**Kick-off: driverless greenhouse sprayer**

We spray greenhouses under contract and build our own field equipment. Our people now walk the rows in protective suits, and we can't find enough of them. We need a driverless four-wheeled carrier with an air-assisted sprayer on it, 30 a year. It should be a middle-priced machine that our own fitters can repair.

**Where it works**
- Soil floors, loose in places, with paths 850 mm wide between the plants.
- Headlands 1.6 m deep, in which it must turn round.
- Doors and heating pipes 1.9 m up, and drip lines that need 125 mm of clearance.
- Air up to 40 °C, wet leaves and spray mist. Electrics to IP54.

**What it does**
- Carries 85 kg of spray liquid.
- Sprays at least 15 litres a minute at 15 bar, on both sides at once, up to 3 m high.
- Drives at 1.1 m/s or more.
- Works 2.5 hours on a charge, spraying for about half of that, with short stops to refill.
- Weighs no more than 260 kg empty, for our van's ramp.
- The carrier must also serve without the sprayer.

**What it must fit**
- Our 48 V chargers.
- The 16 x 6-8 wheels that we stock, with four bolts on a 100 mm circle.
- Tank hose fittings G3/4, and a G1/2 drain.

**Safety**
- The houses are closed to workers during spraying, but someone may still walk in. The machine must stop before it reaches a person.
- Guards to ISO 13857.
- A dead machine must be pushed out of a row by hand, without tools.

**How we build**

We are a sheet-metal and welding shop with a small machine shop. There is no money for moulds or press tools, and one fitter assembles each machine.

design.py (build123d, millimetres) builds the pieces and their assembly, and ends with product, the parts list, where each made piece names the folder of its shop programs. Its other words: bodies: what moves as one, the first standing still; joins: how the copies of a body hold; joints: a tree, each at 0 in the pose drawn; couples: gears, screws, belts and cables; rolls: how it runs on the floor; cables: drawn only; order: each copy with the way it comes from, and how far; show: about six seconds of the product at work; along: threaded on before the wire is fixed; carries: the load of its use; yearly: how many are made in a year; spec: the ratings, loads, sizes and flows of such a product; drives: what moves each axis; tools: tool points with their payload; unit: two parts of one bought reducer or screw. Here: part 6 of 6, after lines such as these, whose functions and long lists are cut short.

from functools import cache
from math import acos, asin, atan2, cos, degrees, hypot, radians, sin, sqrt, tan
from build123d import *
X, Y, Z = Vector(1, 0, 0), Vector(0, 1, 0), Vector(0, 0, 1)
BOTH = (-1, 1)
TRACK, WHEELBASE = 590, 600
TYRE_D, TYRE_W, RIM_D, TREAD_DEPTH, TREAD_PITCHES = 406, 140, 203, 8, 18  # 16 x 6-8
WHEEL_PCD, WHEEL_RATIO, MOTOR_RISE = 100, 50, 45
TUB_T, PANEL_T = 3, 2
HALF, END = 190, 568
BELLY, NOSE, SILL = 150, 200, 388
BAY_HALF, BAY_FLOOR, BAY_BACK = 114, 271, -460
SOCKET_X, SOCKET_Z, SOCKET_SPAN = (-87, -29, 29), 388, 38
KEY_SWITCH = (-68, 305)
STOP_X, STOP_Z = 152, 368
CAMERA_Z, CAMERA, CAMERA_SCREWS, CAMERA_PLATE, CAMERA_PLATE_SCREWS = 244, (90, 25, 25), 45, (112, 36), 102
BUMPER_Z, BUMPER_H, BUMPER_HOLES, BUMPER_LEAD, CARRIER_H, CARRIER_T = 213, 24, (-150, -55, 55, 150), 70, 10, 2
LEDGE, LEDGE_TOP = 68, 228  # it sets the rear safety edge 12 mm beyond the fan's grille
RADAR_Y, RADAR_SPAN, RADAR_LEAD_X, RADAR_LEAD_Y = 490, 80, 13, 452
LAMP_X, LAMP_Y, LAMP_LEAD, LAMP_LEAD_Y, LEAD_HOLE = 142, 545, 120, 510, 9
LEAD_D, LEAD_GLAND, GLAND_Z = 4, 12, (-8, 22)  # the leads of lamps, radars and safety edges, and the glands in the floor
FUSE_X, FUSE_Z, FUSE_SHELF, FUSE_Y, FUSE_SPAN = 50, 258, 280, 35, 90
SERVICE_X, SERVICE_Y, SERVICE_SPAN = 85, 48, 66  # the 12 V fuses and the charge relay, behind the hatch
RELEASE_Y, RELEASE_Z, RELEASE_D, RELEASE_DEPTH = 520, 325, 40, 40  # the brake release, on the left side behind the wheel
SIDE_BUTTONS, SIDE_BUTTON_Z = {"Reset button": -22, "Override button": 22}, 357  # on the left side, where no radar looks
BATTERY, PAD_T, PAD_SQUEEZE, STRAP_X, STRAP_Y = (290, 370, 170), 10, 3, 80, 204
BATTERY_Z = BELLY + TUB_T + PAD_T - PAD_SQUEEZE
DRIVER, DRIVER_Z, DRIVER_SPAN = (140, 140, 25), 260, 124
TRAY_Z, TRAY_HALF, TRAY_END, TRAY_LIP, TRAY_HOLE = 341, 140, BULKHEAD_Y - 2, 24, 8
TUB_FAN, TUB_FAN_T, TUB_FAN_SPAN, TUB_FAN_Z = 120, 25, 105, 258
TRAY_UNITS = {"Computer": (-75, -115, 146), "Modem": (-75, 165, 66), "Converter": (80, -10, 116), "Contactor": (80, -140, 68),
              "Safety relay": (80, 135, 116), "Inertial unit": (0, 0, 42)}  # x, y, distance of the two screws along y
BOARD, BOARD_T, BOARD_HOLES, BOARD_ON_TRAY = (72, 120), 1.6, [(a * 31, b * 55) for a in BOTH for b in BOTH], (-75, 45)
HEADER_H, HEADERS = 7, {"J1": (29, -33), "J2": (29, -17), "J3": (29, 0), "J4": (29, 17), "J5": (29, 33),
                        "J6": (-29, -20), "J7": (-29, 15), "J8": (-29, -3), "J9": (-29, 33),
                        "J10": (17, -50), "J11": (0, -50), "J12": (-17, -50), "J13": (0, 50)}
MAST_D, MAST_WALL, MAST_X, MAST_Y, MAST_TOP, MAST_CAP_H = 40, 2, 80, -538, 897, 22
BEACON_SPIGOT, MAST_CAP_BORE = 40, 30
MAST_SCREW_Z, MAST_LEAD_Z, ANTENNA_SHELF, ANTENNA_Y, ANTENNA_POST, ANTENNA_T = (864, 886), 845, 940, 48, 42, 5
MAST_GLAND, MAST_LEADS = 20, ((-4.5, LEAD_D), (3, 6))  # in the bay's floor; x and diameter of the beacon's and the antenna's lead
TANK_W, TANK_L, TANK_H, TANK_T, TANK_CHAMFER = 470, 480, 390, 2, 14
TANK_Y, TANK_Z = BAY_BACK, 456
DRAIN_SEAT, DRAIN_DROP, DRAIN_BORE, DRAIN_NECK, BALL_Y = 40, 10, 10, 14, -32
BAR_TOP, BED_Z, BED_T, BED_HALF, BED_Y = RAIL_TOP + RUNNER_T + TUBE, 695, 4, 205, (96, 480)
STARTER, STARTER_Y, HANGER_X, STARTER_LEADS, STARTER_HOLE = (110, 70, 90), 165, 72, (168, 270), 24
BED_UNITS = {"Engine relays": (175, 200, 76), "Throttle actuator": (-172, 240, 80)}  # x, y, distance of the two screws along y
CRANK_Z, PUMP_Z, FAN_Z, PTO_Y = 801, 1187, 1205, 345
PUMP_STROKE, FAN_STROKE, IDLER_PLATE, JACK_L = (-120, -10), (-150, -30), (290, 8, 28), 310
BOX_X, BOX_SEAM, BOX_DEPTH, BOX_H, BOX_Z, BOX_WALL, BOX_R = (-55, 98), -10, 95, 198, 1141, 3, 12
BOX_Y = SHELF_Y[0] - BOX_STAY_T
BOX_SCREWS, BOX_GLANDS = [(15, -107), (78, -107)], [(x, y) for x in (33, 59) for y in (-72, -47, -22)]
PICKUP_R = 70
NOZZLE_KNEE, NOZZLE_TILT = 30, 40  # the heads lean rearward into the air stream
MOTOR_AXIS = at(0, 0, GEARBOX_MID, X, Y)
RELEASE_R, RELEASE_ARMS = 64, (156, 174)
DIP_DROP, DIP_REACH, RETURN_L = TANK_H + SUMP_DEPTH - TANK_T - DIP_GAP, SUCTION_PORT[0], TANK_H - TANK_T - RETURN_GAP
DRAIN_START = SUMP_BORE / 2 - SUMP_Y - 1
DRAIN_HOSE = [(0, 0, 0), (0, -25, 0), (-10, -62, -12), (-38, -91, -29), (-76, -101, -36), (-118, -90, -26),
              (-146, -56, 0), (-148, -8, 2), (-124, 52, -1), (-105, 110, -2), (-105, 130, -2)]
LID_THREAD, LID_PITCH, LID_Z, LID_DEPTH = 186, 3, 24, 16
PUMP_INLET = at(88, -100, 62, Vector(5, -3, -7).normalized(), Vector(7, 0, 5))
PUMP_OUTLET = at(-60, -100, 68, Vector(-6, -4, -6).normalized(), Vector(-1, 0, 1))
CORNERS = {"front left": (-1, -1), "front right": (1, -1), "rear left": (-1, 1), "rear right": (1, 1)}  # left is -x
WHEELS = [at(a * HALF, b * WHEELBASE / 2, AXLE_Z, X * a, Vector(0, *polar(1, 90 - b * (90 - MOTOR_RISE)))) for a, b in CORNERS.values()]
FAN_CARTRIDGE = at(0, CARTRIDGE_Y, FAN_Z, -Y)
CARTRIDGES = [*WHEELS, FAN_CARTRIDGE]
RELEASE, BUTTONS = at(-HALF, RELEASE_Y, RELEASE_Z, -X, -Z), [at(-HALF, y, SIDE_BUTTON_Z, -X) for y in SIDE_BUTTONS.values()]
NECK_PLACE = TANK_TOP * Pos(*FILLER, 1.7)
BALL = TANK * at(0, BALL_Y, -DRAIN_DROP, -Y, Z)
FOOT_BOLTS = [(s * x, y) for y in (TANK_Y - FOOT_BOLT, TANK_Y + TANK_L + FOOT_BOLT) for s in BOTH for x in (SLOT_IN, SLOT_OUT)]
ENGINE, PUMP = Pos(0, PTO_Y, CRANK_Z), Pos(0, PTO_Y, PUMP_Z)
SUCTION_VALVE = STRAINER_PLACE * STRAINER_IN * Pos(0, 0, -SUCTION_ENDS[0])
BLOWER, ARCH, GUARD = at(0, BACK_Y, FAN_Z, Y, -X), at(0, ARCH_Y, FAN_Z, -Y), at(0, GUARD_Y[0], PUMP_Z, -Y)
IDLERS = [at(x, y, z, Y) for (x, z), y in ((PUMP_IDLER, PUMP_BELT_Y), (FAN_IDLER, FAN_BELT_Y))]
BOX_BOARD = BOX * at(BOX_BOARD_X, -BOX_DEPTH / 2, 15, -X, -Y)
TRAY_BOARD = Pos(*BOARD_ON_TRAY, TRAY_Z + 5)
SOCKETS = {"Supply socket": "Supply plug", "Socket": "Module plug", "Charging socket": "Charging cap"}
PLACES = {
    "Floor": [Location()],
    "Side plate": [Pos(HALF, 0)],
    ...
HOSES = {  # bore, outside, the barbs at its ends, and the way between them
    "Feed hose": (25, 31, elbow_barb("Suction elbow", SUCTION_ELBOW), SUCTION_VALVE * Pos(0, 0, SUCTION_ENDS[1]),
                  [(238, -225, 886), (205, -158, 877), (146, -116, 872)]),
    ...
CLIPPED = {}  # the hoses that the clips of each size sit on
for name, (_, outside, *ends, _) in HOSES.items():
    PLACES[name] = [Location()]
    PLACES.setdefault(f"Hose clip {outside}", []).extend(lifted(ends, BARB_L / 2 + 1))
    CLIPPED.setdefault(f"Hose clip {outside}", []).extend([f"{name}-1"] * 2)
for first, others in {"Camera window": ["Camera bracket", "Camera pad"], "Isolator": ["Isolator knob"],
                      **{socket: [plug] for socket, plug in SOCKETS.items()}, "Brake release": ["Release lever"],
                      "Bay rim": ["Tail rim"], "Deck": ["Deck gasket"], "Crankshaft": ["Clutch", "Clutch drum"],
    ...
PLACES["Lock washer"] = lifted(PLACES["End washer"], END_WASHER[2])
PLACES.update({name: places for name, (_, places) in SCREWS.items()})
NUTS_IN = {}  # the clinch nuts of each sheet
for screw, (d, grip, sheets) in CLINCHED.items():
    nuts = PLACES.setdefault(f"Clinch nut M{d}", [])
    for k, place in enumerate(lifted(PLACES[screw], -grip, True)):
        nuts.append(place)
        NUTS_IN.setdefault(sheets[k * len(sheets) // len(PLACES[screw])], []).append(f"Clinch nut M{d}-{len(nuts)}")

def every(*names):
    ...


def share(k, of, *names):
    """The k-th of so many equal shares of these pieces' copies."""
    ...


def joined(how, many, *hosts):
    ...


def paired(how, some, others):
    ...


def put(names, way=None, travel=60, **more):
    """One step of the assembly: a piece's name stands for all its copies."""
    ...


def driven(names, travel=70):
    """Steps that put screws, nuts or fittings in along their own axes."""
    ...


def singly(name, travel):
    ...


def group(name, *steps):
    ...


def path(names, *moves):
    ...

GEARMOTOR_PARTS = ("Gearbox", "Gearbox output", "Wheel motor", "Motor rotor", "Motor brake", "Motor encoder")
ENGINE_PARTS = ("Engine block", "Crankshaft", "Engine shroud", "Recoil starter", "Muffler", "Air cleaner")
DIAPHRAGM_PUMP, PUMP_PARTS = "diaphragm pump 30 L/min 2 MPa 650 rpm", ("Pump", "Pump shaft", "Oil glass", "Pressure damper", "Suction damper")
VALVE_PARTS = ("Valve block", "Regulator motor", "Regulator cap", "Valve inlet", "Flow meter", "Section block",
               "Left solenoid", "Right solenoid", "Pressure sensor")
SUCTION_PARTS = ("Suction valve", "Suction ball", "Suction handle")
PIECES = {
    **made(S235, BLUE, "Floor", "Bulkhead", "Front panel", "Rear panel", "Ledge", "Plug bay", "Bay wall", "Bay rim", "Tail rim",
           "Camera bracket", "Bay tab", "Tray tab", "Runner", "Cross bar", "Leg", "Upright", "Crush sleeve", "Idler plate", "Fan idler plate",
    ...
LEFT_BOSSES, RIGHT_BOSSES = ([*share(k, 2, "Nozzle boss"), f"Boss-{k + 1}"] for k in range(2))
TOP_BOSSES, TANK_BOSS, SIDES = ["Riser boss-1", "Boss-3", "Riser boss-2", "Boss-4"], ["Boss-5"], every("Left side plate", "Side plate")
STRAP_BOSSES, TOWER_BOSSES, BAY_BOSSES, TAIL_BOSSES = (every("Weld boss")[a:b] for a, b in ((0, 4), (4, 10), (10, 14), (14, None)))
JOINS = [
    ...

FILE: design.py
    *joined("weld", every("Tank front", "Tank back", "Tank floor", "Baffle", "Tank rib", "Tank socket", "Dip tube", "Jet tube", "Tank handle",
                          "Return tube", "Filler ring"), "Tank shell-1"),
    *joined("weld", every("Tank front", "Tank back", "Drain spud", "Sump", "Vortex plate"), "Tank floor-1"),
    *joined("weld", every("Drain spud", "Sump floor"), "Sump-1"), ["Dip tube-1", "Vortex plate-1", "weld"],
    *joined("weld", share(0, 2, "Tank foot") + every("Sight nipple", "Tank tab", "Tank rib", "Tank handle"), "Tank front-1"),
    *joined("weld", share(1, 2, "Tank foot"), "Tank back-1"),
    *joined("weld", every("Cross bar"), *every("Runner")),
    *joined("weld", every("Leg"), "Cross bar-1"), *joined("weld", every("Upright"), "Cross bar-2"),
    *paired("weld", every("Bearer"), every("Leg")), *paired("weld", every("Bearer"), every("Upright")),
    *joined("weld", every("Bearer", "Shelf post"), "Engine bed-1"),
    *joined("weld", every("Shelf post"), "Pump shelf-1"), *joined("weld", every("Upper strap", "Lower strap"), *every("Upright")),
    *joined("weld", TOWER_BOSSES[:3], "Upright-1"), *joined("weld", TOWER_BOSSES[3:], "Upright-2"), *joined("weld", TANK_BOSS, "Jet tube-1"),
    *joined("weld", every("Blade"), "Impeller ring-1"), *joined("weld", every("Cowl post"), *every("Outlet ring")),
    *joined("weld", every("Blade", "Impeller hub"), "Impeller disc-1"),
    *joined("weld", every("Cowl post"), "Cowl-1"), *joined("weld", every("Cover post"), "Rear cover-1"),
    *joined("weld", LEFT_BOSSES + share(0, 2, "Pipe plug", "Pipe bracket", "Riser stub"), "Left manifold-1"),
    *joined("weld", RIGHT_BOSSES + share(1, 2, "Pipe plug", "Pipe bracket", "Riser stub"), "Right manifold-1"),
    *paired("weld", every("Riser stub", "Riser"), every("Riser foot") * 2),
    *joined("weld", TOP_BOSSES[:2], "Riser-1"), *joined("weld", TOP_BOSSES[2:], "Riser-2"),
    *joined("weld", every("Top stay", "Side stay", "Hoop lug"), "Hoop-1"), *joined("weld", every("Bar post", "Bar plate"), "Crossbar-1"),
    *[[ring_, f"Bearing housing-{k + 1}", "press"] for k in range(5) for ring_ in share(k, 5, "Outer ring", "Shaft seal")],
    *[[ring_, shaft, "press"] for k, shaft in enumerate(every("Axle", "Fan shaft")) for ring_ in share(k, 5, "Inner ring")],
    ["Inner seal-1", "Bearing housing-5", "press"],
    *joined("press", every("Board standoff"), "Tray-1"), *[[nut, sheet, "press"] for sheet, nuts in NUTS_IN.items() for nut in nuts],
    *paired("snap", every("Safety edge"), every("Bumper carrier")),
    ["Camera window-1", "Camera plate-1", "glue"], ["Hatch gasket-1", "Rear panel-1", "glue"], ["Box gasket-1", "Control box-1", "glue"],
    *joined("glue", every("Deck gasket", "Deck rib"), "Deck-1"),
    *paired("glue", every("Camera pad", "Starter pad"), every("Camera window", "Engine bed", "Battery hanger")),
    *joined("glue", every("Starter liner"), "Battery hanger-1"),
    *joined("press", every("Hoop plug"), "Hoop-1"), *joined("press", every("Crossbar plug"), "Crossbar-1"),
    *paired("press", every("Square plug"), ["Cross bar-1", "Cross bar-1", "Cross bar-2", "Cross bar-2", *every("Upright", "Bearer")]),
    # A grommet is pushed in until its groove takes the sheet
    *joined("press", every("Drain plug"), "Floor-1"),
    *paired("press", every("Panel grommet", "Mast grommet", "Bed grommet"), every("Front panel", "Rear panel", "Ledge", "Mast", "Engine bed")),
    *joined("glue", every("Battery pad"), "Floor-1"), ["Filler basket-1", "Filler neck-1", "rests"],
    # Each hose is stretched over the ridges of its barbs and clipped; the barbs are drawn plain, at the hose's bore
    *joined("press", every("Sight nipple"), "Sight tube-1"), *joined("clamp", every("Sight clip"), "Sight tube-1"),
    ["Drain valve-1", "Drain hose-1", "press"], ["Drain clip-1", "Drain hose-1", "clamp"],
    *[[f"{hose}-1", end, "press"] for hose, ends in zip(HOSES, (
        ("Suction elbow-1", "Suction valve-1"), ("Strainer-1", "Pump-1"), ("Pump-1", "Valve inlet-1"),
        ("Valve block-1", "Return elbow-1"), ("Valve block-1", "Jet elbow-1"),
        ("Section block-1", "Inlet elbow-1"), ("Section block-1", "Inlet elbow-2"), ("Fuel elbow-1", "Engine block-1"))) for end in ends],
    *[join for clip, hoses in CLIPPED.items() for join in paired("clamp", every(clip), hoses)],
]


def clinched(*sheets):
    """Steps that press the nuts into sheets."""
    return driven([nut for sheet in sheets for nut in NUTS_IN[sheet]], 6)


def fitted(sheet, way, *more, travel=300):
    """A sheet gets its nuts on the bench, and is then put in."""
    return [group(sheet.lower(), put(sheet), *clinched(sheet), *more), put(f"@{sheet.lower()}", way, travel)]


def cartridge(k, shaft, keys, *more):
    """Bearings, seal and shaft go into a housing on the bench."""
    frame = Plane(CARTRIDGES[k])
    out, one = frame.z_dir, lambda name: f"{name}-{k + 1}"
    rings = list(zip(share(k, 5, "Outer ring"), share(k, 5, "Inner ring")))
    return group(f"cartridge {k + 1}", put(one("Bearing housing")), put(list(rings[0]), out, 90),
                 put(one("Outer spacer"), out, 80), put(one("Inner spacer"), out, 80),
                 put(list(rings[1]), out, 50), put(one("Circlip"), out, 30),
                 put(one("Shaft seal"), out, 30), put(shaft, out, 190), *more, put(keys, frame.x_dir, 60))


def wheel_steps(k, side):
    out, one = X * side, lambda name: f"{name}-{k + 1}"
    way_in = [Z * 320] if k > 1 else [Y * 15, Z * 150, Y * -15, Z * 170]  # in front it is led past the bay's rim
    return [path(share(k, 4, *GEARMOTOR_PARTS), out * -45, *way_in),
            cartridge(k, one("Axle"), [one("Hub key"), one("Gearbox key")], put(one("Shim"), -out, 110)), put(f"@cartridge {k + 1}", out, 130),
            *driven(share(k, 4, "Housing screw")), path(one("End washer"), out * -20, Z * 300),
            path(one("Lock washer"), out * -20, Z * 300), path(one("End screw"), out * -35, Z * 300), put(one("Hub"), out, 90),
            put(one("Hub washer"), out, 40), put(one("Hub nut"), out, 40)]


def rail_steps(k):
    nuts = share(k, 2, "Rail nut", "Runner nut") + [c for c, (x, _) in zip(every("Tank nut"), FOOT_BOLTS) if (x > 0) == k]
    return [group(f"rail {k + 1}", put(f"Rail-{k + 1}"), put(nuts, Y, 1100)), put(f"@rail {k + 1}", Z)]


def manifold_steps(k, pipe, bosses):
    nozzles = [*every("Nozzle")[k * 12:k * 12 + 12], f"Nozzle-{25 + k}"]
    return [group(f"manifold {k + 1}", put(pipe), *driven(bosses + share(k, 2, "Pipe plug", "Riser stub"), 20),
                  put(share(k, 2, "Pipe bracket"), X * (1 - 2 * k), 30), put(share(k, 2, "Riser foot"), Y, 30), put(share(k, 2, "Riser"), Z, 30),
                  *driven(TOP_BOSSES[2 * k:2 * k + 2], 20), *driven(nozzles + share(k, 2, "Hooded nozzle", "Inlet elbow"), 20)),
            put(f"@manifold {k + 1}", X * (2 * k - 1), 300)]


# A weldment is coated after its last weld, before plugs, grommets and units go in.
# Belts are slipped over their pulleys with the idlers slack, and hoses pushed onto their barbs
ORDER = [
    put("Floor"), *clinched("Floor-1"), *fitted("Bulkhead-1", Z, put(share(0, 2, "Tray tab"), Y)), *fitted("Bulkhead-2", Z, put(share(1, 2, "Tray tab"), -Y)),
    *fitted(SIDES[0], -X, *driven(every("Doubler")[::2], 30)),
    group("right side", put(SIDES[1]), *driven(every("Doubler")[1::2], 30)), put("@right side", X, 300),
    put(STRAP_BOSSES, Z),
    group("nose", put("Front panel"), *clinched("Front panel-1"), put("Camera bracket", Y), put("Plug bay", Y), *fitted("Bay wall-1", Y),
          put("Bay rim", Y, 130), put(BAY_BOSSES, Z), put("Bay tab", -Y, 130)), put("@nose", -Y, 180),
    group("tail", put("Rear panel"), *clinched("Rear panel-1"), put("Tail rim", -Y), put(TAIL_BOSSES, Z), *fitted("Ledge-1", Y)), put("@tail", Y, 100),
    *driven("Panel grommet", 20), put("Mast gland", Z, 20), path("Mast gland nut", Z * -12, Y * 130, Z * 260),
    put("Lamp", -Z), *driven("Lamp screw", 240),
    put("Radar", -Z), *driven("Radar screw"), path("Camera", Z * -23, Y * 130, Z * 260), path("Camera screw", Y * 130, Z * 260),
    *[path(share(k, 4, "Lead gland"), Z * 12, Y * -110 * s, Z * 260) for k, s in enumerate(BOTH * 2)], put("Lead gland nut", -Z, 20),
    group("window", put("Camera window"), put("Camera pad", Y, 10)), put("@window", -Y), put("Camera plate", -Y), *driven("Window screw"),
    put("Hatch gasket", Y), put("Hatch", Y), put("Hatch keeper", Y), *driven("Keeper screw"), *driven("Stop button"),
    *[path(c, Y * -140 * s, X * 40 * s, Z * 100) for c, s in zip(every("Stop contact"), BOTH)],
    *rail_steps(0), *rail_steps(1), *driven("Rail washer", 260), *driven("Rail screw", 260), *driven("Drain plug", 20),
    put(["Right rail cap-1", "Left rail cap-1"], -Y), put(["Right rail cap-2", "Left rail cap-2"], Y),
    *[step for k, (side, _) in enumerate(CORNERS.values()) for step in wheel_steps(k, side)],
    path("Tub fan", Y * -30, Z * 260), *driven("Tub fan screw", 40),
    path("Motor driver-1", X * 45, Z * 260), path("Motor driver-2", X * -45, Z * 260), *driven("Driver screw"),
    put(every(*SIDE_BUTTONS), -X), put("Side button nut", X), put(every("Brake release", "Release lever"), -X), *driven("Release screw"),
    put("Battery pad", Z, 300), put("Battery", Z, 300), put("Battery strap", Z, 300), *driven("Strap screw", 300),
    group("tray", put("Tray"), put("Board standoff", -Z, 20), *clinched("Tray-1")), put("@tray", Z, 120),
    *driven("Tray washer", 100), *driven("Tray screw", 100), put(every(*TRAY_UNITS), Z, 120), *driven("Unit screw", 100),
    put("IO board-1", Z, 100), *driven("Board screw", 100),
    put(every("Isolator", "Isolator knob"), -Y, 160), *driven("Isolator screw", 120), put("Start button", -Y, 140), path("Start button nut", Y * 23, X * 30, Z * 160),
    *[put(every(socket, plug), -Y, 130) for socket, plug in SOCKETS.items()], *driven("Socket screw", 120),
    group("fuses", put("Fuse bracket"), *clinched("Fuse bracket-1"), put(every("Main fuse", "Fuse block", "Charge relay"), Z), *driven("Fuse screw")),
    path("@fuses", Y * -16, Z * 95, Y * -30, Z * 120), *driven("Fuse bracket screw"),
    *driven("Bumper carrier"), *driven("Bumper screw"), *driven("Safety edge"),
    group("deck", put("Deck"), put("Deck rib", -Z), put("Deck gasket", -Z)), put("@deck", Z), *driven(every("Deck screw", "Deck end screw")),
    *[step for k, (side, _) in enumerate(CORNERS.values())
      for step in (put(share(k, 4, "Rim", "Tyre"), X * side, 160), *driven(share(k, 4, "Wheel bolt")))],
    group("tower", put("Runner-1"), put("Cross bar", Z), put("Runner-2", -Z), put("Leg", Z), put("Upright", Z),
          put("Bearer", Z), *fitted("Engine bed-1", -Y, travel=400), put("Shelf post", Z), *fitted("Pump shelf-1", Z),
          put(every("Upper strap", "Lower strap"), Y), put(TOWER_BOSSES, -Y), *driven("Crush sleeve", 50),
          put("Idler plate", Y), put("Fan idler plate", -Y), *driven("Square plug", 30), put("Bed grommet", Z, 20)),
    put("@tower", Z), *driven("Runner screw", 30), put(every(*BED_UNITS), Z), *singly("Bed unit screw", 60),
    put("Pump idler slide", -Y), put("Fan idler slide", Y), *driven("Jack screw", JACK_L + 10), *singly("Jack nut", 20),
    *fitted("Guard sheet-1", Z, travel=700), *driven("Guard foot screw", 30), *driven("Guard top screw", 30),
    put(every(*PUMP_PARTS), -Y, 220), *singly("Pump screw", 80),
    group("fuel tank", put("Fuel tank"), put("Fuel pan", -Z, 80), put("Fuel neck", Z), put(every("Fuel strap", "Fuel boss"), -Z),
          put("Fuel elbow", -Z), put("Fuel cap", Z)),
    group("engine", put(every(*ENGINE_PARTS)), put("@fuel tank", Z, 150), *driven("Fuel tank screw", 80)),
    path("@engine", Y * -30, Z * 6, Y * -350), *driven("Engine screw", 30),
    put("Starter pad-1", -Z, 20), put("Starter battery", -Z, 40),
    group("hanger", put("Battery hanger"), put("Starter pad-2", Z, 120), put("Starter liner", Z, 120)), put("@hanger", -Z, 105), *driven("Hanger screw", 30),
    put("Pump key", Z, 20), path("Pump pulley", Y * 35, Z * 380), *driven("Pulley set screw", 40),
    group("clutch", put(every("Clutch", "Clutch drum")), put("Engine pulley", -Y), *driven("Drum set screw", 40)),
    put("Crank key", Z, 20), put("@clutch", Y, 200),
    put("End washer-7", Y, 110), put("Lock washer-7", Y, 110), put("Crank screw", Y, 110),
    path("Pump idler stud", Y * 30, X * -150), put(every("Flat idler wheel", "Flat idler core"), Y, 40),
    *driven("Pump idler bolt", 65), put("Pump belt", in_place="wound"),
    cartridge(4, "Fan shaft-1", ["Pulley key-1"], put("Inner seal", Y)),
    group("fan bearing", put("Bearing plate"), put("@cartridge 5", -Y, 90), *driven("Fan housing screw"), put("Speed pickup", -Y),
          put("Fan pulley", -Y), put("End washer-6", -Y), put("Lock washer-6", -Y), put("End screw-6", -Y)),
    put("@fan bearing", Y, 150),
    group("back plate", put("Back plate"), *clinched("Back plate-1"), put("Stay pillar", -Y), *driven("Pillar screw")),
    put("@back plate", Y, 100), *driven("Fan bolt", 100), *driven("Fan washer", 20), *driven("Fan nut", 20),
    put("Fan collar", Y), put("Hub key-5", Plane(FAN_CARTRIDGE).x_dir),
    group("impeller", put("Impeller hub"), put("Impeller disc", Y), put("Blade", Y), put("Impeller ring", Y)),
    put("@impeller", Y), put("End washer-5", Y), put("Lock washer-5", Y), put("End screw-5", Y),
    group("cowl", put("Cowl"), put("Cowl post", -Y), put("Outlet ring-2", -Y), put("Outlet ring-1", -Y),
          *clinched("Cowl-1"), put("Grille", Y), *driven("Grille washer"), *driven("Grille screw")), put("@cowl", Y, 100), *singly("Cowl screw", 70),
    group("fan idler", put("Fan idler arm"), put(every("Idler wheel", "Idler core"), -Y), *driven("Idler screw")),
    path("@fan idler", Y * -1, X * -220), *driven("Tension screw"), *driven("Arm washer"), *driven("Arm screw"), put("Fan belt", in_place="wound"),
    put("Guard back-1", -X, 220), put("Guard back-2", X, 220), *driven("Guard back screw", 20),
    *fitted("Duct back-1", Y), group("cover", put("Rear cover"), put("Cover post", -Y)), put("@cover", Y, 100), *singly("Cover screw", 25),
    *manifold_steps(0, "Left manifold-1", LEFT_BOSSES), *manifold_steps(1, "Right manifold-1", RIGHT_BOSSES), *driven("Bracket screw", 15),
    group("hoop", put("Hoop"), put(every("Top stay", "Side stay", "Hoop lug"), Y), *driven("Hoop plug", 30)),
    path("@hoop", Y * -50, Z * 1000), *driven("Stay screw"), *driven("Lug screw"),
    put(share(0, 2, "Riser clamp"), -Y),
    group("crossbar", put("Crossbar"), put("Bar post", -Z), put("Bar plate", Y), *driven("Crossbar plug", 30)),
    put("@crossbar", Z, 220), *driven("Post bolt"), *driven("Post nut", 15),
    put(share(1, 2, "Riser clamp"), Y), *driven("Riser screw"), *driven("Riser nut"),
    path("Guard skirt", Y * -22, Z * 700), *driven("Skirt screw", 30),
    group("valves", put("Valve plate"), put(every(*VALVE_PARTS), -Y),
          group("strainer", put("Strainer"), put(every(*SUCTION_PARTS), -Y)), put("@strainer", -Y), *driven("Valve screw")),
    put("@valves", -Y, 100), *driven("Valve foot screw", 30),
    group("control box", put("Control box"), *driven(every("Gland", "Sensor gland")), path("Gland nut", Z * 15, X * -100), put("IO board-2", -X, 120),
          *driven("Box board screw", 120), put("Box gasket", -X), put("Control lid", -X), *driven("Box lid screw"),
          put("Box stay", Y), *driven("Box top screw")),
    put("@control box", -Y, 120), *driven("Box screw"),
    group("tank", put("Tank shell"), put("Filler ring", -Z, 400), put("Tank socket", Z),
          put(every("Dip tube", "Return tube", "Jet tube"), -Z, 420), put(TANK_BOSS, -X, 20), put("Jet", -X, 20),
          put("Baffle", -Z, 300), put("Tank front", -Y), put("Tank rib", -Z, 130), put("Tank back", Y),
          group("tank floor", put("Tank floor"), put("Vortex plate", Z), put("Sump", -Z)), put("@tank floor", -Z),
          put("Drain spud", -Y, 100), put("Sump floor", -Z), put(share(0, 2, "Tank foot") + every("Sight nipple", "Tank tab"), -Y),
          put(share(1, 2, "Tank foot"), Y), put("Tank handle", Z, 100),
          put("Filler gasket", Z), put("Filler neck", Z), *driven("Filler screw"),
          put("Filler basket", Z, 160), put("Filler lid", Z),
          put(every("Return elbow", "Suction elbow", "Jet elbow", "Level sensor"), Z), put(every("Drain valve", "Drain ball", "Drain lever"), -Y),
          put("Sight tube", in_place="threaded"), put("Sight clip", along="Sight tube-1")),
    path("@tank", Z * 5, Y * -700),
    *[path([c for c, (x, _) in zip(every(name), FOOT_BOLTS) if x * s > 0], Z * 25, X * 200 * s)
      for name in ("Foot washer", "Foot screw") for s in BOTH],
    *[put(name, in_place="threaded") for name in ("Drain hose", *HOSES)], put("Drain clip", along="Drain hose-1"),
    *[put(c, along=hose) for clip, hoses in CLIPPED.items() for c, hose in zip(every(clip), hoses)],
    put(every("Lower mast clamp", "Upper mast clamp"), -Y), *driven("Clamp screw", 40),
    group("mast", put("Mast"), put("Mast grommet", X, 20), *driven("Mast clip screw"), put("Mast cap", Z), put(every("Beacon base", "Beacon lens"), Z),
          group("antenna", put("Antenna bracket"), put("Antenna post", Z), *driven("Antenna screw"), put(every("Antenna base", "Antenna dome"), Z)),
          put("@antenna", Y), *driven("Mast screw")),
    put("@mast", Z, 400), *driven("Mast set screw", 20),
]


def hinge(name, point, axis, **more):
    return {"name": name, "type": "hinge", "on": "frame", "moves": name, "at": list(point), "axis": list(axis), **more}


SHAFT_ENDS = list(zip(every("End washer"), every("Lock washer"), every("End screw", "Crank screw")))
WHEEL_NAMES, MOTOR_NAMES = ([f"{corner} {part}" for corner in CORNERS] for part in ("wheel", "motor"))


def cable(d, finish, *points):
    """A cable through points (x, y, z), or (x, y, z, way) where its direction is given."""
    spots = [Vector(p[:3]) for p in points]
    legs = [(b - a).normalized() for a, b in zip(spots, spots[1:])]
    ways = [(p[3] if len(p) > 3 else a + b).normalized() for p, a, b in zip(points, [legs[0], *legs], [*legs, legs[-1]])]
    return {"d": d, "finish": finish, "through": [["frame", [round(v, 1) for v in p], [round(v, 3) + 0 for v in way]] for p, way in zip(spots, ways)]}


def motor_leads(a, b):
    down, start = Vector(0, b, -1), lambda z: (a * 171, b * DRIVER[0] / 2, z, Y * b)
    return [cable(8, SHEATH, start(280), (a * 138, b * 220, 288), (a * 100, b * 315, 320), (a * 91, b * 372, 300.5, down)),
            cable(4, SHEATH, start(295), (a * 148, b * 220, 308), (a * 140, b * 340, 368), (a * 140, b * 392.5, 349.5, down)),
            cable(5, SIGNAL, start(305), (a * 158, b * 220, 317), (a * 134, b * 335, 384), (a * 139, b * 395, 379), (a * 140, b * 420, 354.5, down))]


def in_gland(x, y, seat=NOSE + TUB_T, way=1):
    """The two ends of a lead's way up through an upright gland, or with way -1 down."""
    return [(x, y, seat + z, Z * way) for z in GLAND_Z[::way]]


def lamp_lead(a, b):
    over = (-70 + 6 * a, -50, 400) if b < 0 else (-70 + 6 * a, 140, 385)
    return cable(LEAD_D, SHEATH, (a * 113, b * 531, 166, Y * -b), *in_gland(a * LAMP_LEAD, b * LAMP_LEAD_Y),
                 (a * 104, b * 474, 256), (a * 45, b * 420, 268), (a * 20 - 30, b * 310, 360),
                 (-60 + 6 * a, b * 220, 399, Y * -b), over, header("J11" if b < 0 else "J13"))


def fused(way, d, *points):
    """From one way of the 12 V fuse block toward the rear bulkhead."""
    x = SERVICE_X + 7 * way - 17.5
    return cable(d, SHEATH, (x, SERVICE_FACE, FUSE_SHELF + 15, -Y), (x - 14, 448, 342), *points)


def radar_lead(a, b, *points):
    x = a * RADAR_LEAD_X
    return cable(LEAD_D, SIGNAL, (x, b * (RADAR_Y - 15), NOSE - 25, Y * -b), *in_gland(x, b * RADAR_LEAD_Y), *points)


def from_release(d, y, z, *points):
    return cable(d, SIGNAL, (RELEASE_DEPTH - HALF, RELEASE_Y + y, RELEASE_Z + z, X), *points)


def pull_cable(k, a, b):
    """From the release lever to the anchor on one brake."""
    anchor = (WHEELS[k] * MOTOR_AXIS * Pos(0, -RELEASE_R, RELEASE_ARMS[0] - 2)).position
    x = 8 * k - SERVICE_X - 12
    forward = [(x - 3, 492 + 4 * a, 334), (x + 38, 415, 345), (x, 220, 388, -Y), (x - 6, -110, 408, -Y), (x + 24, -220, 384),
               (a * 40 - 20, -300, 322), (a * 66, -365, 286)]
    rearward = [(-a * 8 - 88, 500 - 6 * a, 321), (-a * 20 - 22, 420, 272 + 4 * a), (-a * 40, 320, 240 + 4 * a), (a * 15, 268, 222 + 4 * a), (a * 68, 325, 236)]
    return from_release(5, -6 * a * b, -6 * b, *(forward if b < 0 else rearward), (*anchor, Plane(WHEELS[k]).x_dir))


def header(name, board=TRAY_BOARD, way=-1):
    """The mouth of a header on an IO board, for a lead that goes in, or with way 1 comes out."""
    return (*(board * Pos(*HEADERS[name], BOARD_T + HEADER_H)).position, Plane(board).z_dir * way)


def from_box(name, k, d, finish, *points):
    """From a header in the control box out through gland k."""
    (x, y), start = BOX_GLANDS[k], header(name, BOX_BOARD, 1)
    return cable(d, finish, start, (min(x, 50), (2 * start[1] + BOX_Y + y) / 3, start[2] - 0.9 * (start[0] - min(x, 50)), -Z),
                 (x, BOX_Y + y, BOX_Z - BOX_H / 2 + 8, -Z), *[(x, BOX_Y + y, BOX_Z - BOX_H / 2 - 26, -Z)] * bool(points), *points)


PLUS, SHEATH, SIGNAL, LOOM = "#b02020 rubber", "black rubber", "#6a6e74 rubber", "#9aa0ac rubber"
SERVICE_FACE = END - SERVICE_Y - SERVICE_SPAN / 2 + 7
POLE_Y, POLE_Z = BATTERY[1] / 2 + 12, BATTERY_Z + BATTERY[2] - 45
CABLES = [
    # 48 V
    cable(8, PLUS, (25, POLE_Y, POLE_Z, Y), (20, 518, 294, Y)),
    cable(8, PLUS, (-20, 518, 294, -Y), (-5, 380, 340), (10, 220, 398, -Y), (14, 0, 412), (16, -220, 398, -Y), (17, -330, 350), (17, -418, 308, -Y)),
    cable(8, PLUS, (32, -418, 308, Y), (50, -320, 345), (72, -220, 386, Y), (80, -159, 384, Y)),
    cable(7, PLUS, (86, -127, 384, X), (138, -105, 370), (171, -62, 312, -Z)),
    cable(7, PLUS, (74, -127, 384, -X), (30, -95, 380), (-10, -42, 368), (-110, -34, 362), (-171, -62, 312, -Z)),
    cable(7, SHEATH, (-33, 193, POLE_Z, -X), (-135, 202, 275), (-168, 155, 265), (-171, 70, 264, -Y)),
    cable(7, SHEATH, (-25, 193, POLE_Z - 8, -Z), (15, 199, 236), (132, 203, 246), (168, 155, 258), (171, 70, 264, -Y)),
    cable(4, PLUS, (74, -153, 384, -X), (35, -120, 372), (20, -62, 360), (39, -40, 359, X)),
    cable(4, SHEATH, (171, 64, 312, Z), (135, 60, 358), (50, 56, 360), (22, 38, 360), (39, 20, 359, X)),
    # Charging: from the socket by the charge relay and the 20 A fuse to the battery, and back; the relay's coil
    cable(5, PLUS, (SOCKET_X[2] - 4, -444, SOCKET_Z, Y), (60, -340, 396), (92, -222, 400, Y),
          (96, 0, 411), (92, 222, 400, Y), (30, 360, 352), (-50, 440, 304), (-74, SERVICE_FACE, FUSE_SHELF + 18, Y)),
    cable(5, PLUS, (20 - SERVICE_X, END - FUSE_Y, FUSE_SHELF + 18, X), (7 - FUSE_SPAN / 2, END - FUSE_Y, FUSE_SHELF + 18, X)),
    cable(5, PLUS, (32, 518, 294, -Y), (35, 350, 288), (31, POLE_Y, POLE_Z - 3, -Y)),
    cable(3, SIGNAL, (SOCKET_X[2], -444, SOCKET_Z + 6, Y), (58, -340, 402), (85, -222, 403, Y),
          (89, 0, 414), (85, 222, 403, Y), (24, 356, 356), (-58, 436, 304), (-86, SERVICE_FACE, FUSE_SHELF + 12, Y)),
    cable(5, SHEATH, (SOCKET_X[2] + 4, -444, SOCKET_Z, Y), (95, -320, 352), (164, -220, 300), (168, -150, 272), (171, -70, 266, Y)),
    *[lead for a, b in CORNERS.values() for lead in motor_leads(a, b)],
    # 12 V: from the converter to the fuse block, and from its fuses to modem, IO board, computer, fan and safety relay
    fused(4, 5, (30, 220, 396, -Y), (24, 70, 400), (20, 22, 376), (39, 4, 359, X)),
    fused(0, 4, (-20, 220, 380, -Y), (-12, 180, 364), (-29, 160, 356, -X)),
    fused(1, 4, (-28, 220, 390, -Y), (-32, 110, 396), (-42, 40, 388), header("J1")),
    fused(2, 5, (-12, 220, 392, -Y), (-6, 60, 398), (10, -35, 394), (9, -72, 376), (-16, -85, 368, -X)),
    fused(3, 3, (-3, 220, 402, -Y), (0, 0, 406), (-22, -205, 380), (-38, -236, 356), (-40, -236, TUB_FAN_Z + TUB_FAN / 2, -Z)),
    fused(5, 5, (39, 220, 396, -Y), (38, 135, 400), (34, 104, 386), (51, 95, 378, X)),
    cable(7, SHEATH, (SOCKET_X[0], -444, SOCKET_Z, Y), (-10, -220, 390), (6, -110, 394), (14, 30, 394), (22, 82, 384), (51, 103, 378, X)),
    *[lamp_lead(a, b) for a, b in CORNERS.values()],

    cable(LEAD_D, SHEATH, (MAST_X - 8, MAST_Y, MAST_TOP - BEACON_SPIGOT, -Z), *in_gland(MAST_X + MAST_LEADS[0][0], MAST_Y, BAY_FLOOR, -1),
          (70, -500, 240), (50, -430, 262), (-20, -310, 365), (-30, -220, 402, Y), (-40, -50, 402), header("J10")),
    # Stop circuit
    cable(5, SIGNAL, (STOP_X, -522, STOP_Z, Y), (125, -440, 390), (45, -220, 400), (30, 40, 404), (26, 112, 388), (51, 140, 378, X)),
    cable(5, SIGNAL, (-STOP_X, 522, STOP_Z, -Y), (-115, 440, 392), (0, 220, 386), (51, 165, 378, X)),
    cable(4, SIGNAL, (BUMPER_LEAD, -576, BUMPER_Z, Y), (BUMPER_LEAD, -540, BUMPER_Z, Y),
          (62, -450, 235), (58, -330, 335), (34, -220, 376, Y), (24, 90, 392), (51, 152, 378, X)),
    cable(4, SIGNAL, (-BUMPER_LEAD, 576 + LEDGE, BUMPER_Z, -Y), (-BUMPER_LEAD, 540, BUMPER_Z, -Y),
          (-50, 420, 260), (20, 230, 377), (51, 176, 378, X)),
    radar_lead(1, -1, (13, -430, 266), (14, -320, 335), (24, -220, 386, Y), (16, 105, 382), (51, 146, 372, X)),
    radar_lead(1, 1, (12, 430, 262), (8, 320, 335), (10, 220, 375, -Y), (26, 180, 372), (51, 170, 372, X)),
    cable(3, SIGNAL, (SOCKET_X[2], -444, SOCKET_Z - 6, Y), (40, -220, 392), (36, 40, 409), (24, 96, 392), (51, 122, 385, X)),
    *[cable(4, SIGNAL, (24 - HALF, y, SIDE_BUTTON_Z, X), (-132, y + 22, 384), (-100, 82 + y / 3, 398), (0, 128 + y / 4, 396), (51, 140 + y / 3, 385, X))
      for y in SIDE_BUTTONS.values()],
    cable(4, SIGNAL, (51, 118, 372, -X), (36, 98, 362), (56, 64, 354), (130, 62, 353), (174, 68, 312, -Z)),
    cable(4, SIGNAL, (51, 132, 372, -X), (5, 122, 360), (-60, 118, 356), (-135, 108, 353), (-174, 68, 312, -Z)),
    from_release(3, 14, 0, (-80, 512, 330), (-36, 430, 330), (-4, 220, 378), (24, 168, 385), (51, 158, 385, X)),
    *[pull_cable(k, a, b) for k, (a, b) in enumerate(CORNERS.values())],
    cable(4, SIGNAL, (51, 110, 378, -X), (29, 72, 386), (30, -105, 368), (53, -140, 360, X)),
    cable(4, SIGNAL, (51, 125, 378, -X), (-15, 98, 380), header("J5")),
    cable(4, SIGNAL, (KEY_SWITCH[0], -436, KEY_SWITCH[1], Y), (-72, -330, 360), (-85, -220, 402, Y), (-90, -50, 400), header("J12")),
    # CAN, camera, the radars' ranges, antenna and inertial unit
    radar_lead(-1, -1, (-15, -430, 266), (-30, -320, 342), (-35, -220, 376, Y), (-35, -185, 374, Y)),
    radar_lead(-1, 1, (-15, 430, 262), (-50, 320, 340), (-100, 220, 378, -Y), (-120, 80, 388), (-115, -45, 374, -Y)),
    cable(5, SIGNAL, (-16, -135, 368, X), (11, -100, 385), (-15, 10, 386), header("J3")),
    cable(5, SIGNAL, header("J7", way=1), (-135, 61, 378), (-171, 62, 312, -Z)),
    cable(5, SIGNAL, header("J4", way=1), (-18, 65, 379), (130, 68, 362), (171, 59, 312, -Z)),
    cable(7, SIGNAL, (SOCKET_X[1], -444, SOCKET_Z, Y), (-45, -220, 401), (-80, -40, 404), header("J6")),
    cable(5, SIGNAL, (-16, -110, 368, X), (10, -78, 378), (6, 130, 370), (-29, 169, 356, -X)),
    cable(4, SIGNAL, (0, 0, TRAY_Z + 13, Z), (8, -18, 378), (8, -48, 373), (-16, -60, 368, -X)),
    cable(5, SHEATH, (30, -551, CAMERA_Z - CAMERA[1] / 2, -Z), (32, -527, 208, Y), (34, -440, 240),
          (-5, -320, 345), (4, -220, 377, Y), (5, -182, 372), (-16, -160, 368, -X)),
    cable(6, SHEATH, (115, -490, 999.5, -Z), (120, -500, 930), (127, -524, 872), *[(MAST_X + x, MAST_Y, MAST_LEAD_Z, -X) for x in (22, 15)],
          (MAST_X - 2, MAST_Y, MAST_LEAD_Z - 18, -Z), *in_gland(MAST_X + MAST_LEADS[1][0], MAST_Y, BAY_FLOOR, -1),
          (82, -500, 236), (64, -430, 262), (0, -310, 370), (-8, -220, 403, Y), (-20, 110, 402), (-50, 150, 367, -Z)),
    cable(3, SHEATH, (-14, 40, 404, Y), (20, 105, 416), (62, 135, 418), (80, 145, 396, -Z)),  # its branch to the radio stop
    # The sprayer: its two leads run under the tank and round the front left corner to their plugs
    from_box("J1", 3, 7, LOOM, (80, 90, 940), (87, 88, 800, -Z), (86, 76, 600), (66, 40, 465), (0, -60, 444),
             (-190, -380, 443), (-247, -470, 441), (-248, -542, 439), (-249, -579, 406), (-247, -589, 344),
             (-230, -595, 304), (-188, -602, 258), (-146, -604, 239), (-114, -596, 257), (-96, -562, 283), (SOCKET_X[0], -504, 322, Z)),
    from_box("J4", 1, 7, LOOM, (52, 116, 972), (72, 84, 925), (90, 79, 800, -Z), (76, 72, 600), (54, 40, 465),
             (-12, -60, 444), (-186, -392, 443), (-240, -470, 443), (-242, -545, 443), (-243, -586, 408),
             (-240, -597, 348), (-224, -603, 316), (-193, -610, 277), (-145, -612, 262),
             (-96, -603, 268), (-50, -552, 283), (SOCKET_X[1], -504, 322, Z)),
    cable(18, "#3a3c40 rubber", (-243, -593, 345, Z), (-246, -576, 414), (-245, -530, 440), (-244, -490, 442, Y)),  # their sleeve
    *[from_box(name, 4, 3, SHEATH) for name in ("J2", "J8")],
    from_box("J11", 4, 6, SHEATH, (105, 160, 982), (185, 152, 1000), (213, 128, 1058), (209, 85, 1085, -Y)),
    cable(4, SHEATH, (232, 60, 1092, X), (251, 62, 1068), (266, 75, 975), (275, 76, 917),
          (266, 66, 845), (238, 63, 816), (188, 66, 813), (171, 79, 830), (170, 83, 868, Z)),
    cable(4, SHEATH, (172, 58, 1005, -X), (157, 36, 992), (178, 16, 958), (184, 14, 922, -Z)),
    cable(4, SHEATH, (212, -2, 952, -Y), (212, -24, 978), (212, 0, 1004), (212, 24, 1005, Y)),
    cable(4, SHEATH, (232, 54, 1080, X), (252, 56, 1050), (268, 60, 930), (262, 60, 880), (242, 60, 865, -X)),
    from_box("J5", 0, LEAD_D, SHEATH, (36, 104, 978), (34, 70, 925), (5, 8, 884), (-55, -62, 866), (-103, -80, 864, -X)),
    from_box("J9", 5, LEAD_D, SHEATH, (110, 185, 975), (160, 215, 900), (176, 262, 780),
             (STARTER_LEADS[0] + 6.5, STARTER_LEADS[1], BED_Z - 2, -Z), (170, 295, 648), (130, 380, 630),
             (85, 470, 645), (80, 500, 720, Z), (80, 500, 1060, Z), (72, 478, 1180, Z), (PICKUP_R, 498, FAN_Z, Y)),
    # The engine: its relay box, and from there the ignition, the throttle actuator with its pull cable, and the starter
    cable(3, SHEATH, header("J10", BOX_BOARD, 1), (45, 155, 1092), (BOX_GLANDS[2][0], BOX_Y + BOX_GLANDS[2][1], BOX_Z - BOX_H / 2 + 8, -Z)),
    from_box("J13", 2, 7, SHEATH, (70, 176, 960), (150, 178, 860), (180, 184, BED_Z + 40, -Z)),
    cable(4, SHEATH, (153, 192, 722, -X), (128, 184, 745), (100, 170, 775, -X)),
    cable(4, SHEATH, (153, 182, 706, -X), (110, 184, 698, -X), (-100, 184, 698, -X), (-126, 212, 705), (-152, 228, 712, -X)),
    cable(5, SIGNAL, (-180, 207, 718, -Y), (-200, 178, 750), (-212, 186, 820), (-212, 186, CRANK_Z + 124, Z)),
    cable(7, PLUS, (40, 207, 659, Y), (75, 250, 642), (130, 262, 636),
          (STARTER_LEADS[0], STARTER_LEADS[1] - 5, BED_Z, Z), (170, 264, 742, Z), (179, 238, 768, -Y), (188, 212, 742, -Z), (188, 212, BED_Z + 40, -Z)),
    cable(7, PLUS, (163, 208, BED_Z + 40, Z), (152, 250, 840), (91, 262, 879, -X)),
    cable(7, SHEATH, (-40, 207, 659, Y), (10, 270, 645), (130, 276, 636),
          (STARTER_LEADS[0], STARTER_LEADS[1] + 5, BED_Z, Z), (145, 280, 775), (88, 285, 800, -X)),
]

product = {
    "name": "Automato",
    "yearly": 30,
    "pieces": PIECES,
    "bodies": {
        "frame": ["Floor-1"],
        **{name: share(k, 4, "Axle", "Shim", "Gearbox key", "Gearbox output", "Hub", "Hub washer", "Hub nut",
                       "Rim", "Tyre", "Wheel bolt") + share(k, 5, "Inner ring", "Inner spacer", "Hub key")
           + [*SHAFT_ENDS[k]] for k, name in enumerate(WHEEL_NAMES)},
        **{name: share(k, 4, "Motor rotor") for k, name in enumerate(MOTOR_NAMES)},
        "engine": every("Crankshaft", "Crank key", "Engine pulley", "Drum set screw", "Clutch", "Clutch drum") + [*SHAFT_ENDS[6]],
        "pump": every("Pump shaft", "Pump key", "Pump pulley", "Pulley set screw"),
        "fan": every("Fan shaft", "Pulley key", "Fan pulley", "Fan collar", "Impeller hub", "Impeller disc", "Impeller ring", "Blade")
               + share(4, 5, "Inner ring", "Inner spacer", "Hub key") + [*SHAFT_ENDS[4], *SHAFT_ENDS[5]],
        "pump idler": ["Flat idler wheel-1"], "fan idler": ["Idler wheel-1"], "drain": every("Drain ball", "Drain lever"), "lid": every("Filler lid"),
        "brake release": every("Release lever"), "suction valve": every("Suction ball", "Suction handle"),
    },
    "joins": JOINS,
    "joints": [
        *[hinge(name, p.position, X) for name, p in zip(WHEEL_NAMES, PLACES["Tyre"])],
        *[hinge(name, (p * MOTOR_AXIS).position, Plane(p).x_dir) for name, p in zip(MOTOR_NAMES, WHEELS)],
        hinge("engine", ENGINE.position, Y), hinge("pump", PUMP.position, Y), hinge("fan", BLOWER.position, Y),
        hinge("pump idler", IDLERS[0].position, Y), hinge("fan idler", IDLERS[1].position, Y),
        hinge("drain", BALL.position, Z, range=[0, 90], holds_by=["Drain ball-1", "Drain valve-1"]),
        hinge("brake release", RELEASE.position, X, range=[0, 90], holds_by=every("Release lever", "Brake release")),
        hinge("suction valve", SUCTION_VALVE.position, Z, range=[0, 90], holds_by=every("Suction ball", "Suction valve")),
        {**hinge("lid", NECK_PLACE.position, Z, range=[0, 1920], comes_out=True), "type": "screw", "pitch": LID_PITCH},
    ],
    "couples": [
        *[{"follows": motor, "drive": wheel, "ratio": WHEEL_RATIO, "between": share(k, 4, "Motor rotor", "Gearbox output"), "unit": True}
          for k, (motor, wheel) in enumerate(zip(MOTOR_NAMES, WHEEL_NAMES))],
        {"follows": "pump", "drive": "engine", "between": ["Pump pulley-1", "Engine pulley-1"], "belt": "Pump belt-1"},
        {"follows": "pump idler", "drive": "engine", "between": ["Flat idler wheel-1", "Engine pulley-1"], "belt": "Pump belt-1", "crossed": True},
        {"follows": "fan", "drive": "engine", "between": ["Fan pulley-1", "Clutch drum-1"], "belt": "Fan belt-1"},
        {"follows": "fan idler", "drive": "engine", "between": ["Idler wheel-1", "Clutch drum-1"], "belt": "Fan belt-1"},
    ],
    # Engine: 4.1 kW at 3,600 rpm. The fan, at 2,730 rpm, takes about 2 kW for 1.2 m3/s at 30 m/s. The pump, at 640 rpm, takes 1 kW for 30 L/min
    #   at 15 bar: 17 for the 28 nozzles, 7 for the jet that stirs the tank, and the rest returns. At idle the clutch frees both belts.
    "drives": [*[{"joint": name, "by": share(k, 4, "Wheel motor", "Motor rotor"), "rated": 68, "peak": 136, "speed": 360, "brake": True}
                 for k, name in enumerate(WHEEL_NAMES)],
               {"joint": "engine", "by": ["Engine block-1", "Crankshaft-1"], "rated": 10.8, "peak": 12.4, "speed": 21600}],
    "rolls": {"along": [0, -1, 0], "wheels": [list(pair) for pair in zip(WHEEL_NAMES, every("Tyre"))]},
    "tools": [{"on": "Tank floor-1", "at": [0, TANK_Y + TANK_L / 2, TANK_Z + TANK_H / 2], "payload_kg": 85}],
    "carries": [{"on": ["Tank floor-1"], "newtons": 835}],
    # Rails: 48 V from the battery, 10 A along a row, through the 80 A fuse, isolator and contactor to both drivers (16 and 10 mm2), which limit
    #   what they draw together to 50 A: a motor's 24 A peak is needed only at a crawl, where it takes 6 A from the battery;
    #   12 V 15 A from the converter, which hangs before the contactor, to the fuse block: computer 5 A, base IO board 3 A, sprayer 3 A
    #   (through the safety relay), safety relay and radars 2 A, modem 1 A, tub fan 1 A; 5 V 0.5 A from each IO board's regulator;
    #   12 V 60 A for the starter from its own battery, which the engine charges.
    #   Charging socket: through the charge relay and the 20 A fuse to the battery itself, and minus, 5 mm, so that it charges with the isolator off.
    #   The charger's own 12 V closes that relay by two pilot contacts (3 mm), and without a charger the pins are dead. The socket's cap bridges
    #   the other two (3 mm), a loop of the stop circuit: nothing drives while the cap is off.
    # Each wheel motor (12 A, 24 A peak): a channel of its side's driver, by an 8 mm cable. Its brake (24 V 0.5 A, held open at half that):
    #   that channel's safe brake output, 4 mm. Its encoder and Hall sensors: that channel's feedback input, 5 mm.
    #   The drivers, the computer and both IO boards share one CAN bus at 125 kbit/s, which the drivers terminate.
    # Stop buttons, safety edges, radars, charging loop and the brake release's switch: the safety relay, 3 to 5 mm. It opens both drivers' torque-off
    #   inputs (4 mm each), which cut the motors and the brake coils; drop the contactor; and cut the sprayer's 12 V, so that the section valves
    #   shut, the throttle springs back to idle, and the run relay falls off and earths the ignition.
    #   The relay latches: only the reset button (4 mm), pressed and let go with all loops closed, arms it again, and nothing moves until a new start.
    #   A radar stops the robot 1 m from a person; it needs 0.3 m from full speed. Its second lead (4 mm) gives the computer the range of every echo,
    #   ahead and behind: within 0.6 m of one, or without that signal, the robot creeps at 0.1 m/s, from which an edge stops it in 6 of its 12 mm.
    #   While the override button (4 mm) is held, the relay mutes the pressed edge and that end's radar, and by further cores of the torque-off leads
    #   lets the drivers back away from it, and only that way: 50 mm a press, at 0.1 m/s. The sprayer stays off.
    #   With no power, the lever on the left side opens all four brakes by hand, for pushing.
    # Base IO board (2.3 A): four lamps and the beacon on its outputs; start button and relay feedback on its inputs, 4 mm each.
    # Camera and inertial unit: the computer's USB ports, 5 and 4 mm. Antenna: three coaxial leads in one 6 mm sheath; those for satellites
    #   and LTE go to the modem, that for 868 MHz to the safety relay's radio stop.
    # Sprayer IO board, fed by the two grey leads (12 V; CAN): regulator motor, section solenoids, flow meter and pressure sensor by the
    #   6 mm valve cable and its branches; starter relay, run relay and throttle actuator by the 7 mm engine cable; level sensor and fan pickup
    #   by 4 mm leads.
    # On both IO boards each kind of lead has its own plug: XH of 2 poles for the supply, 3 for CAN, 4 for inputs and 5 for outputs,
    #   and PH of 2 poles for the regulator's motor, which its bridge limits to 1.4 A. Each CAN header has a TVS array.
    # Heat: along a row about 155 W arise in the tub. Drivers and gearboxes are bolted to its sides, and the fan carries the rest to its
    #   1.6 m2 of wall, at about 9 W/m2K: 11 K, or 51 C in a house at 40 C, where the battery allows 60 C. It is charged at rest, under 45 C.
    # A cable with several cores is drawn as one, and the ties that hold it every 200 mm are left out
    "cables": CABLES,
    "order": ORDER,
    "show": [{"move": {"engine": 720}, "seconds": 1}, {"light": True, "seconds": 0.3},
             {"move": {"roll": 900, "engine": 4320}, "seconds": 2.5, "steady": True},
             {"move": {"roll": 0, "engine": 6480}, "seconds": 1.5}, {"move": {"drain": 90, "lid": 1080}, "seconds": 1}],
    # The IP number is that of the tub and the control box; the boards are lacquered.
    "spec": {"grams": 205000, "size": [TRACK + TYRE_W, 1287, 1711], "volts": 48, "ip": 54,
             "mates": [["Hub-1", "PCD 100"], ["Drain spud-1", "G1/2"], ["Tank socket-1", "G3/4"]],
             "loads": [*[{"joint": name, "newton_metres": 136} for name in WHEEL_NAMES], {"joint": "fan", "newton_metres": 10},
                       *[{"in": c, "bar": 20} for c in every("Left manifold", "Riser")]],
             "flows": [{"of": "water", "bar": 0.05, "in": [0, TANK_Y - DRAIN_START - 3, TANK_Z - DRAIN_DROP],
                        "out": list((PLACES["Drain hose"][0] * Pos(*DRAIN_HOSE[-1])).position + Vector(0, -3, 0)),
                        "open": {"drain": 90}, "shut": {"drain": 0}, "bore": 8},
                       *[{"of": "water", "bar": 15, "in": list((PUMP * PUMP_OUTLET * Pos(0, 0, 40)).position),
                          "out": list((PLACES["Nozzle"][k] * Pos(0, 0, NOZZLE_KNEE - 4)).position), "bore": 3} for k in (0, 12)],
                       {"of": "water", "bar": 0.5, "in": list((PLACES["Dip tube"][0] * Pos(-DIP_REACH, 0, 3 - DIP_DROP)).position),
                        "out": list((PUMP * PUMP_INLET * Pos(0, 0, 40)).position), "open": {"suction valve": 0}, "shut": {"suction valve": 90}, "bore": 15},
                       {"of": "water", "bar": 15, "in": list((PUMP * PUMP_OUTLET * Pos(0, 0, 40)).position),
                        "out": list((PLACES["Jet"][0] * Pos(0, 0, 4)).position), "bore": 3}]},
}
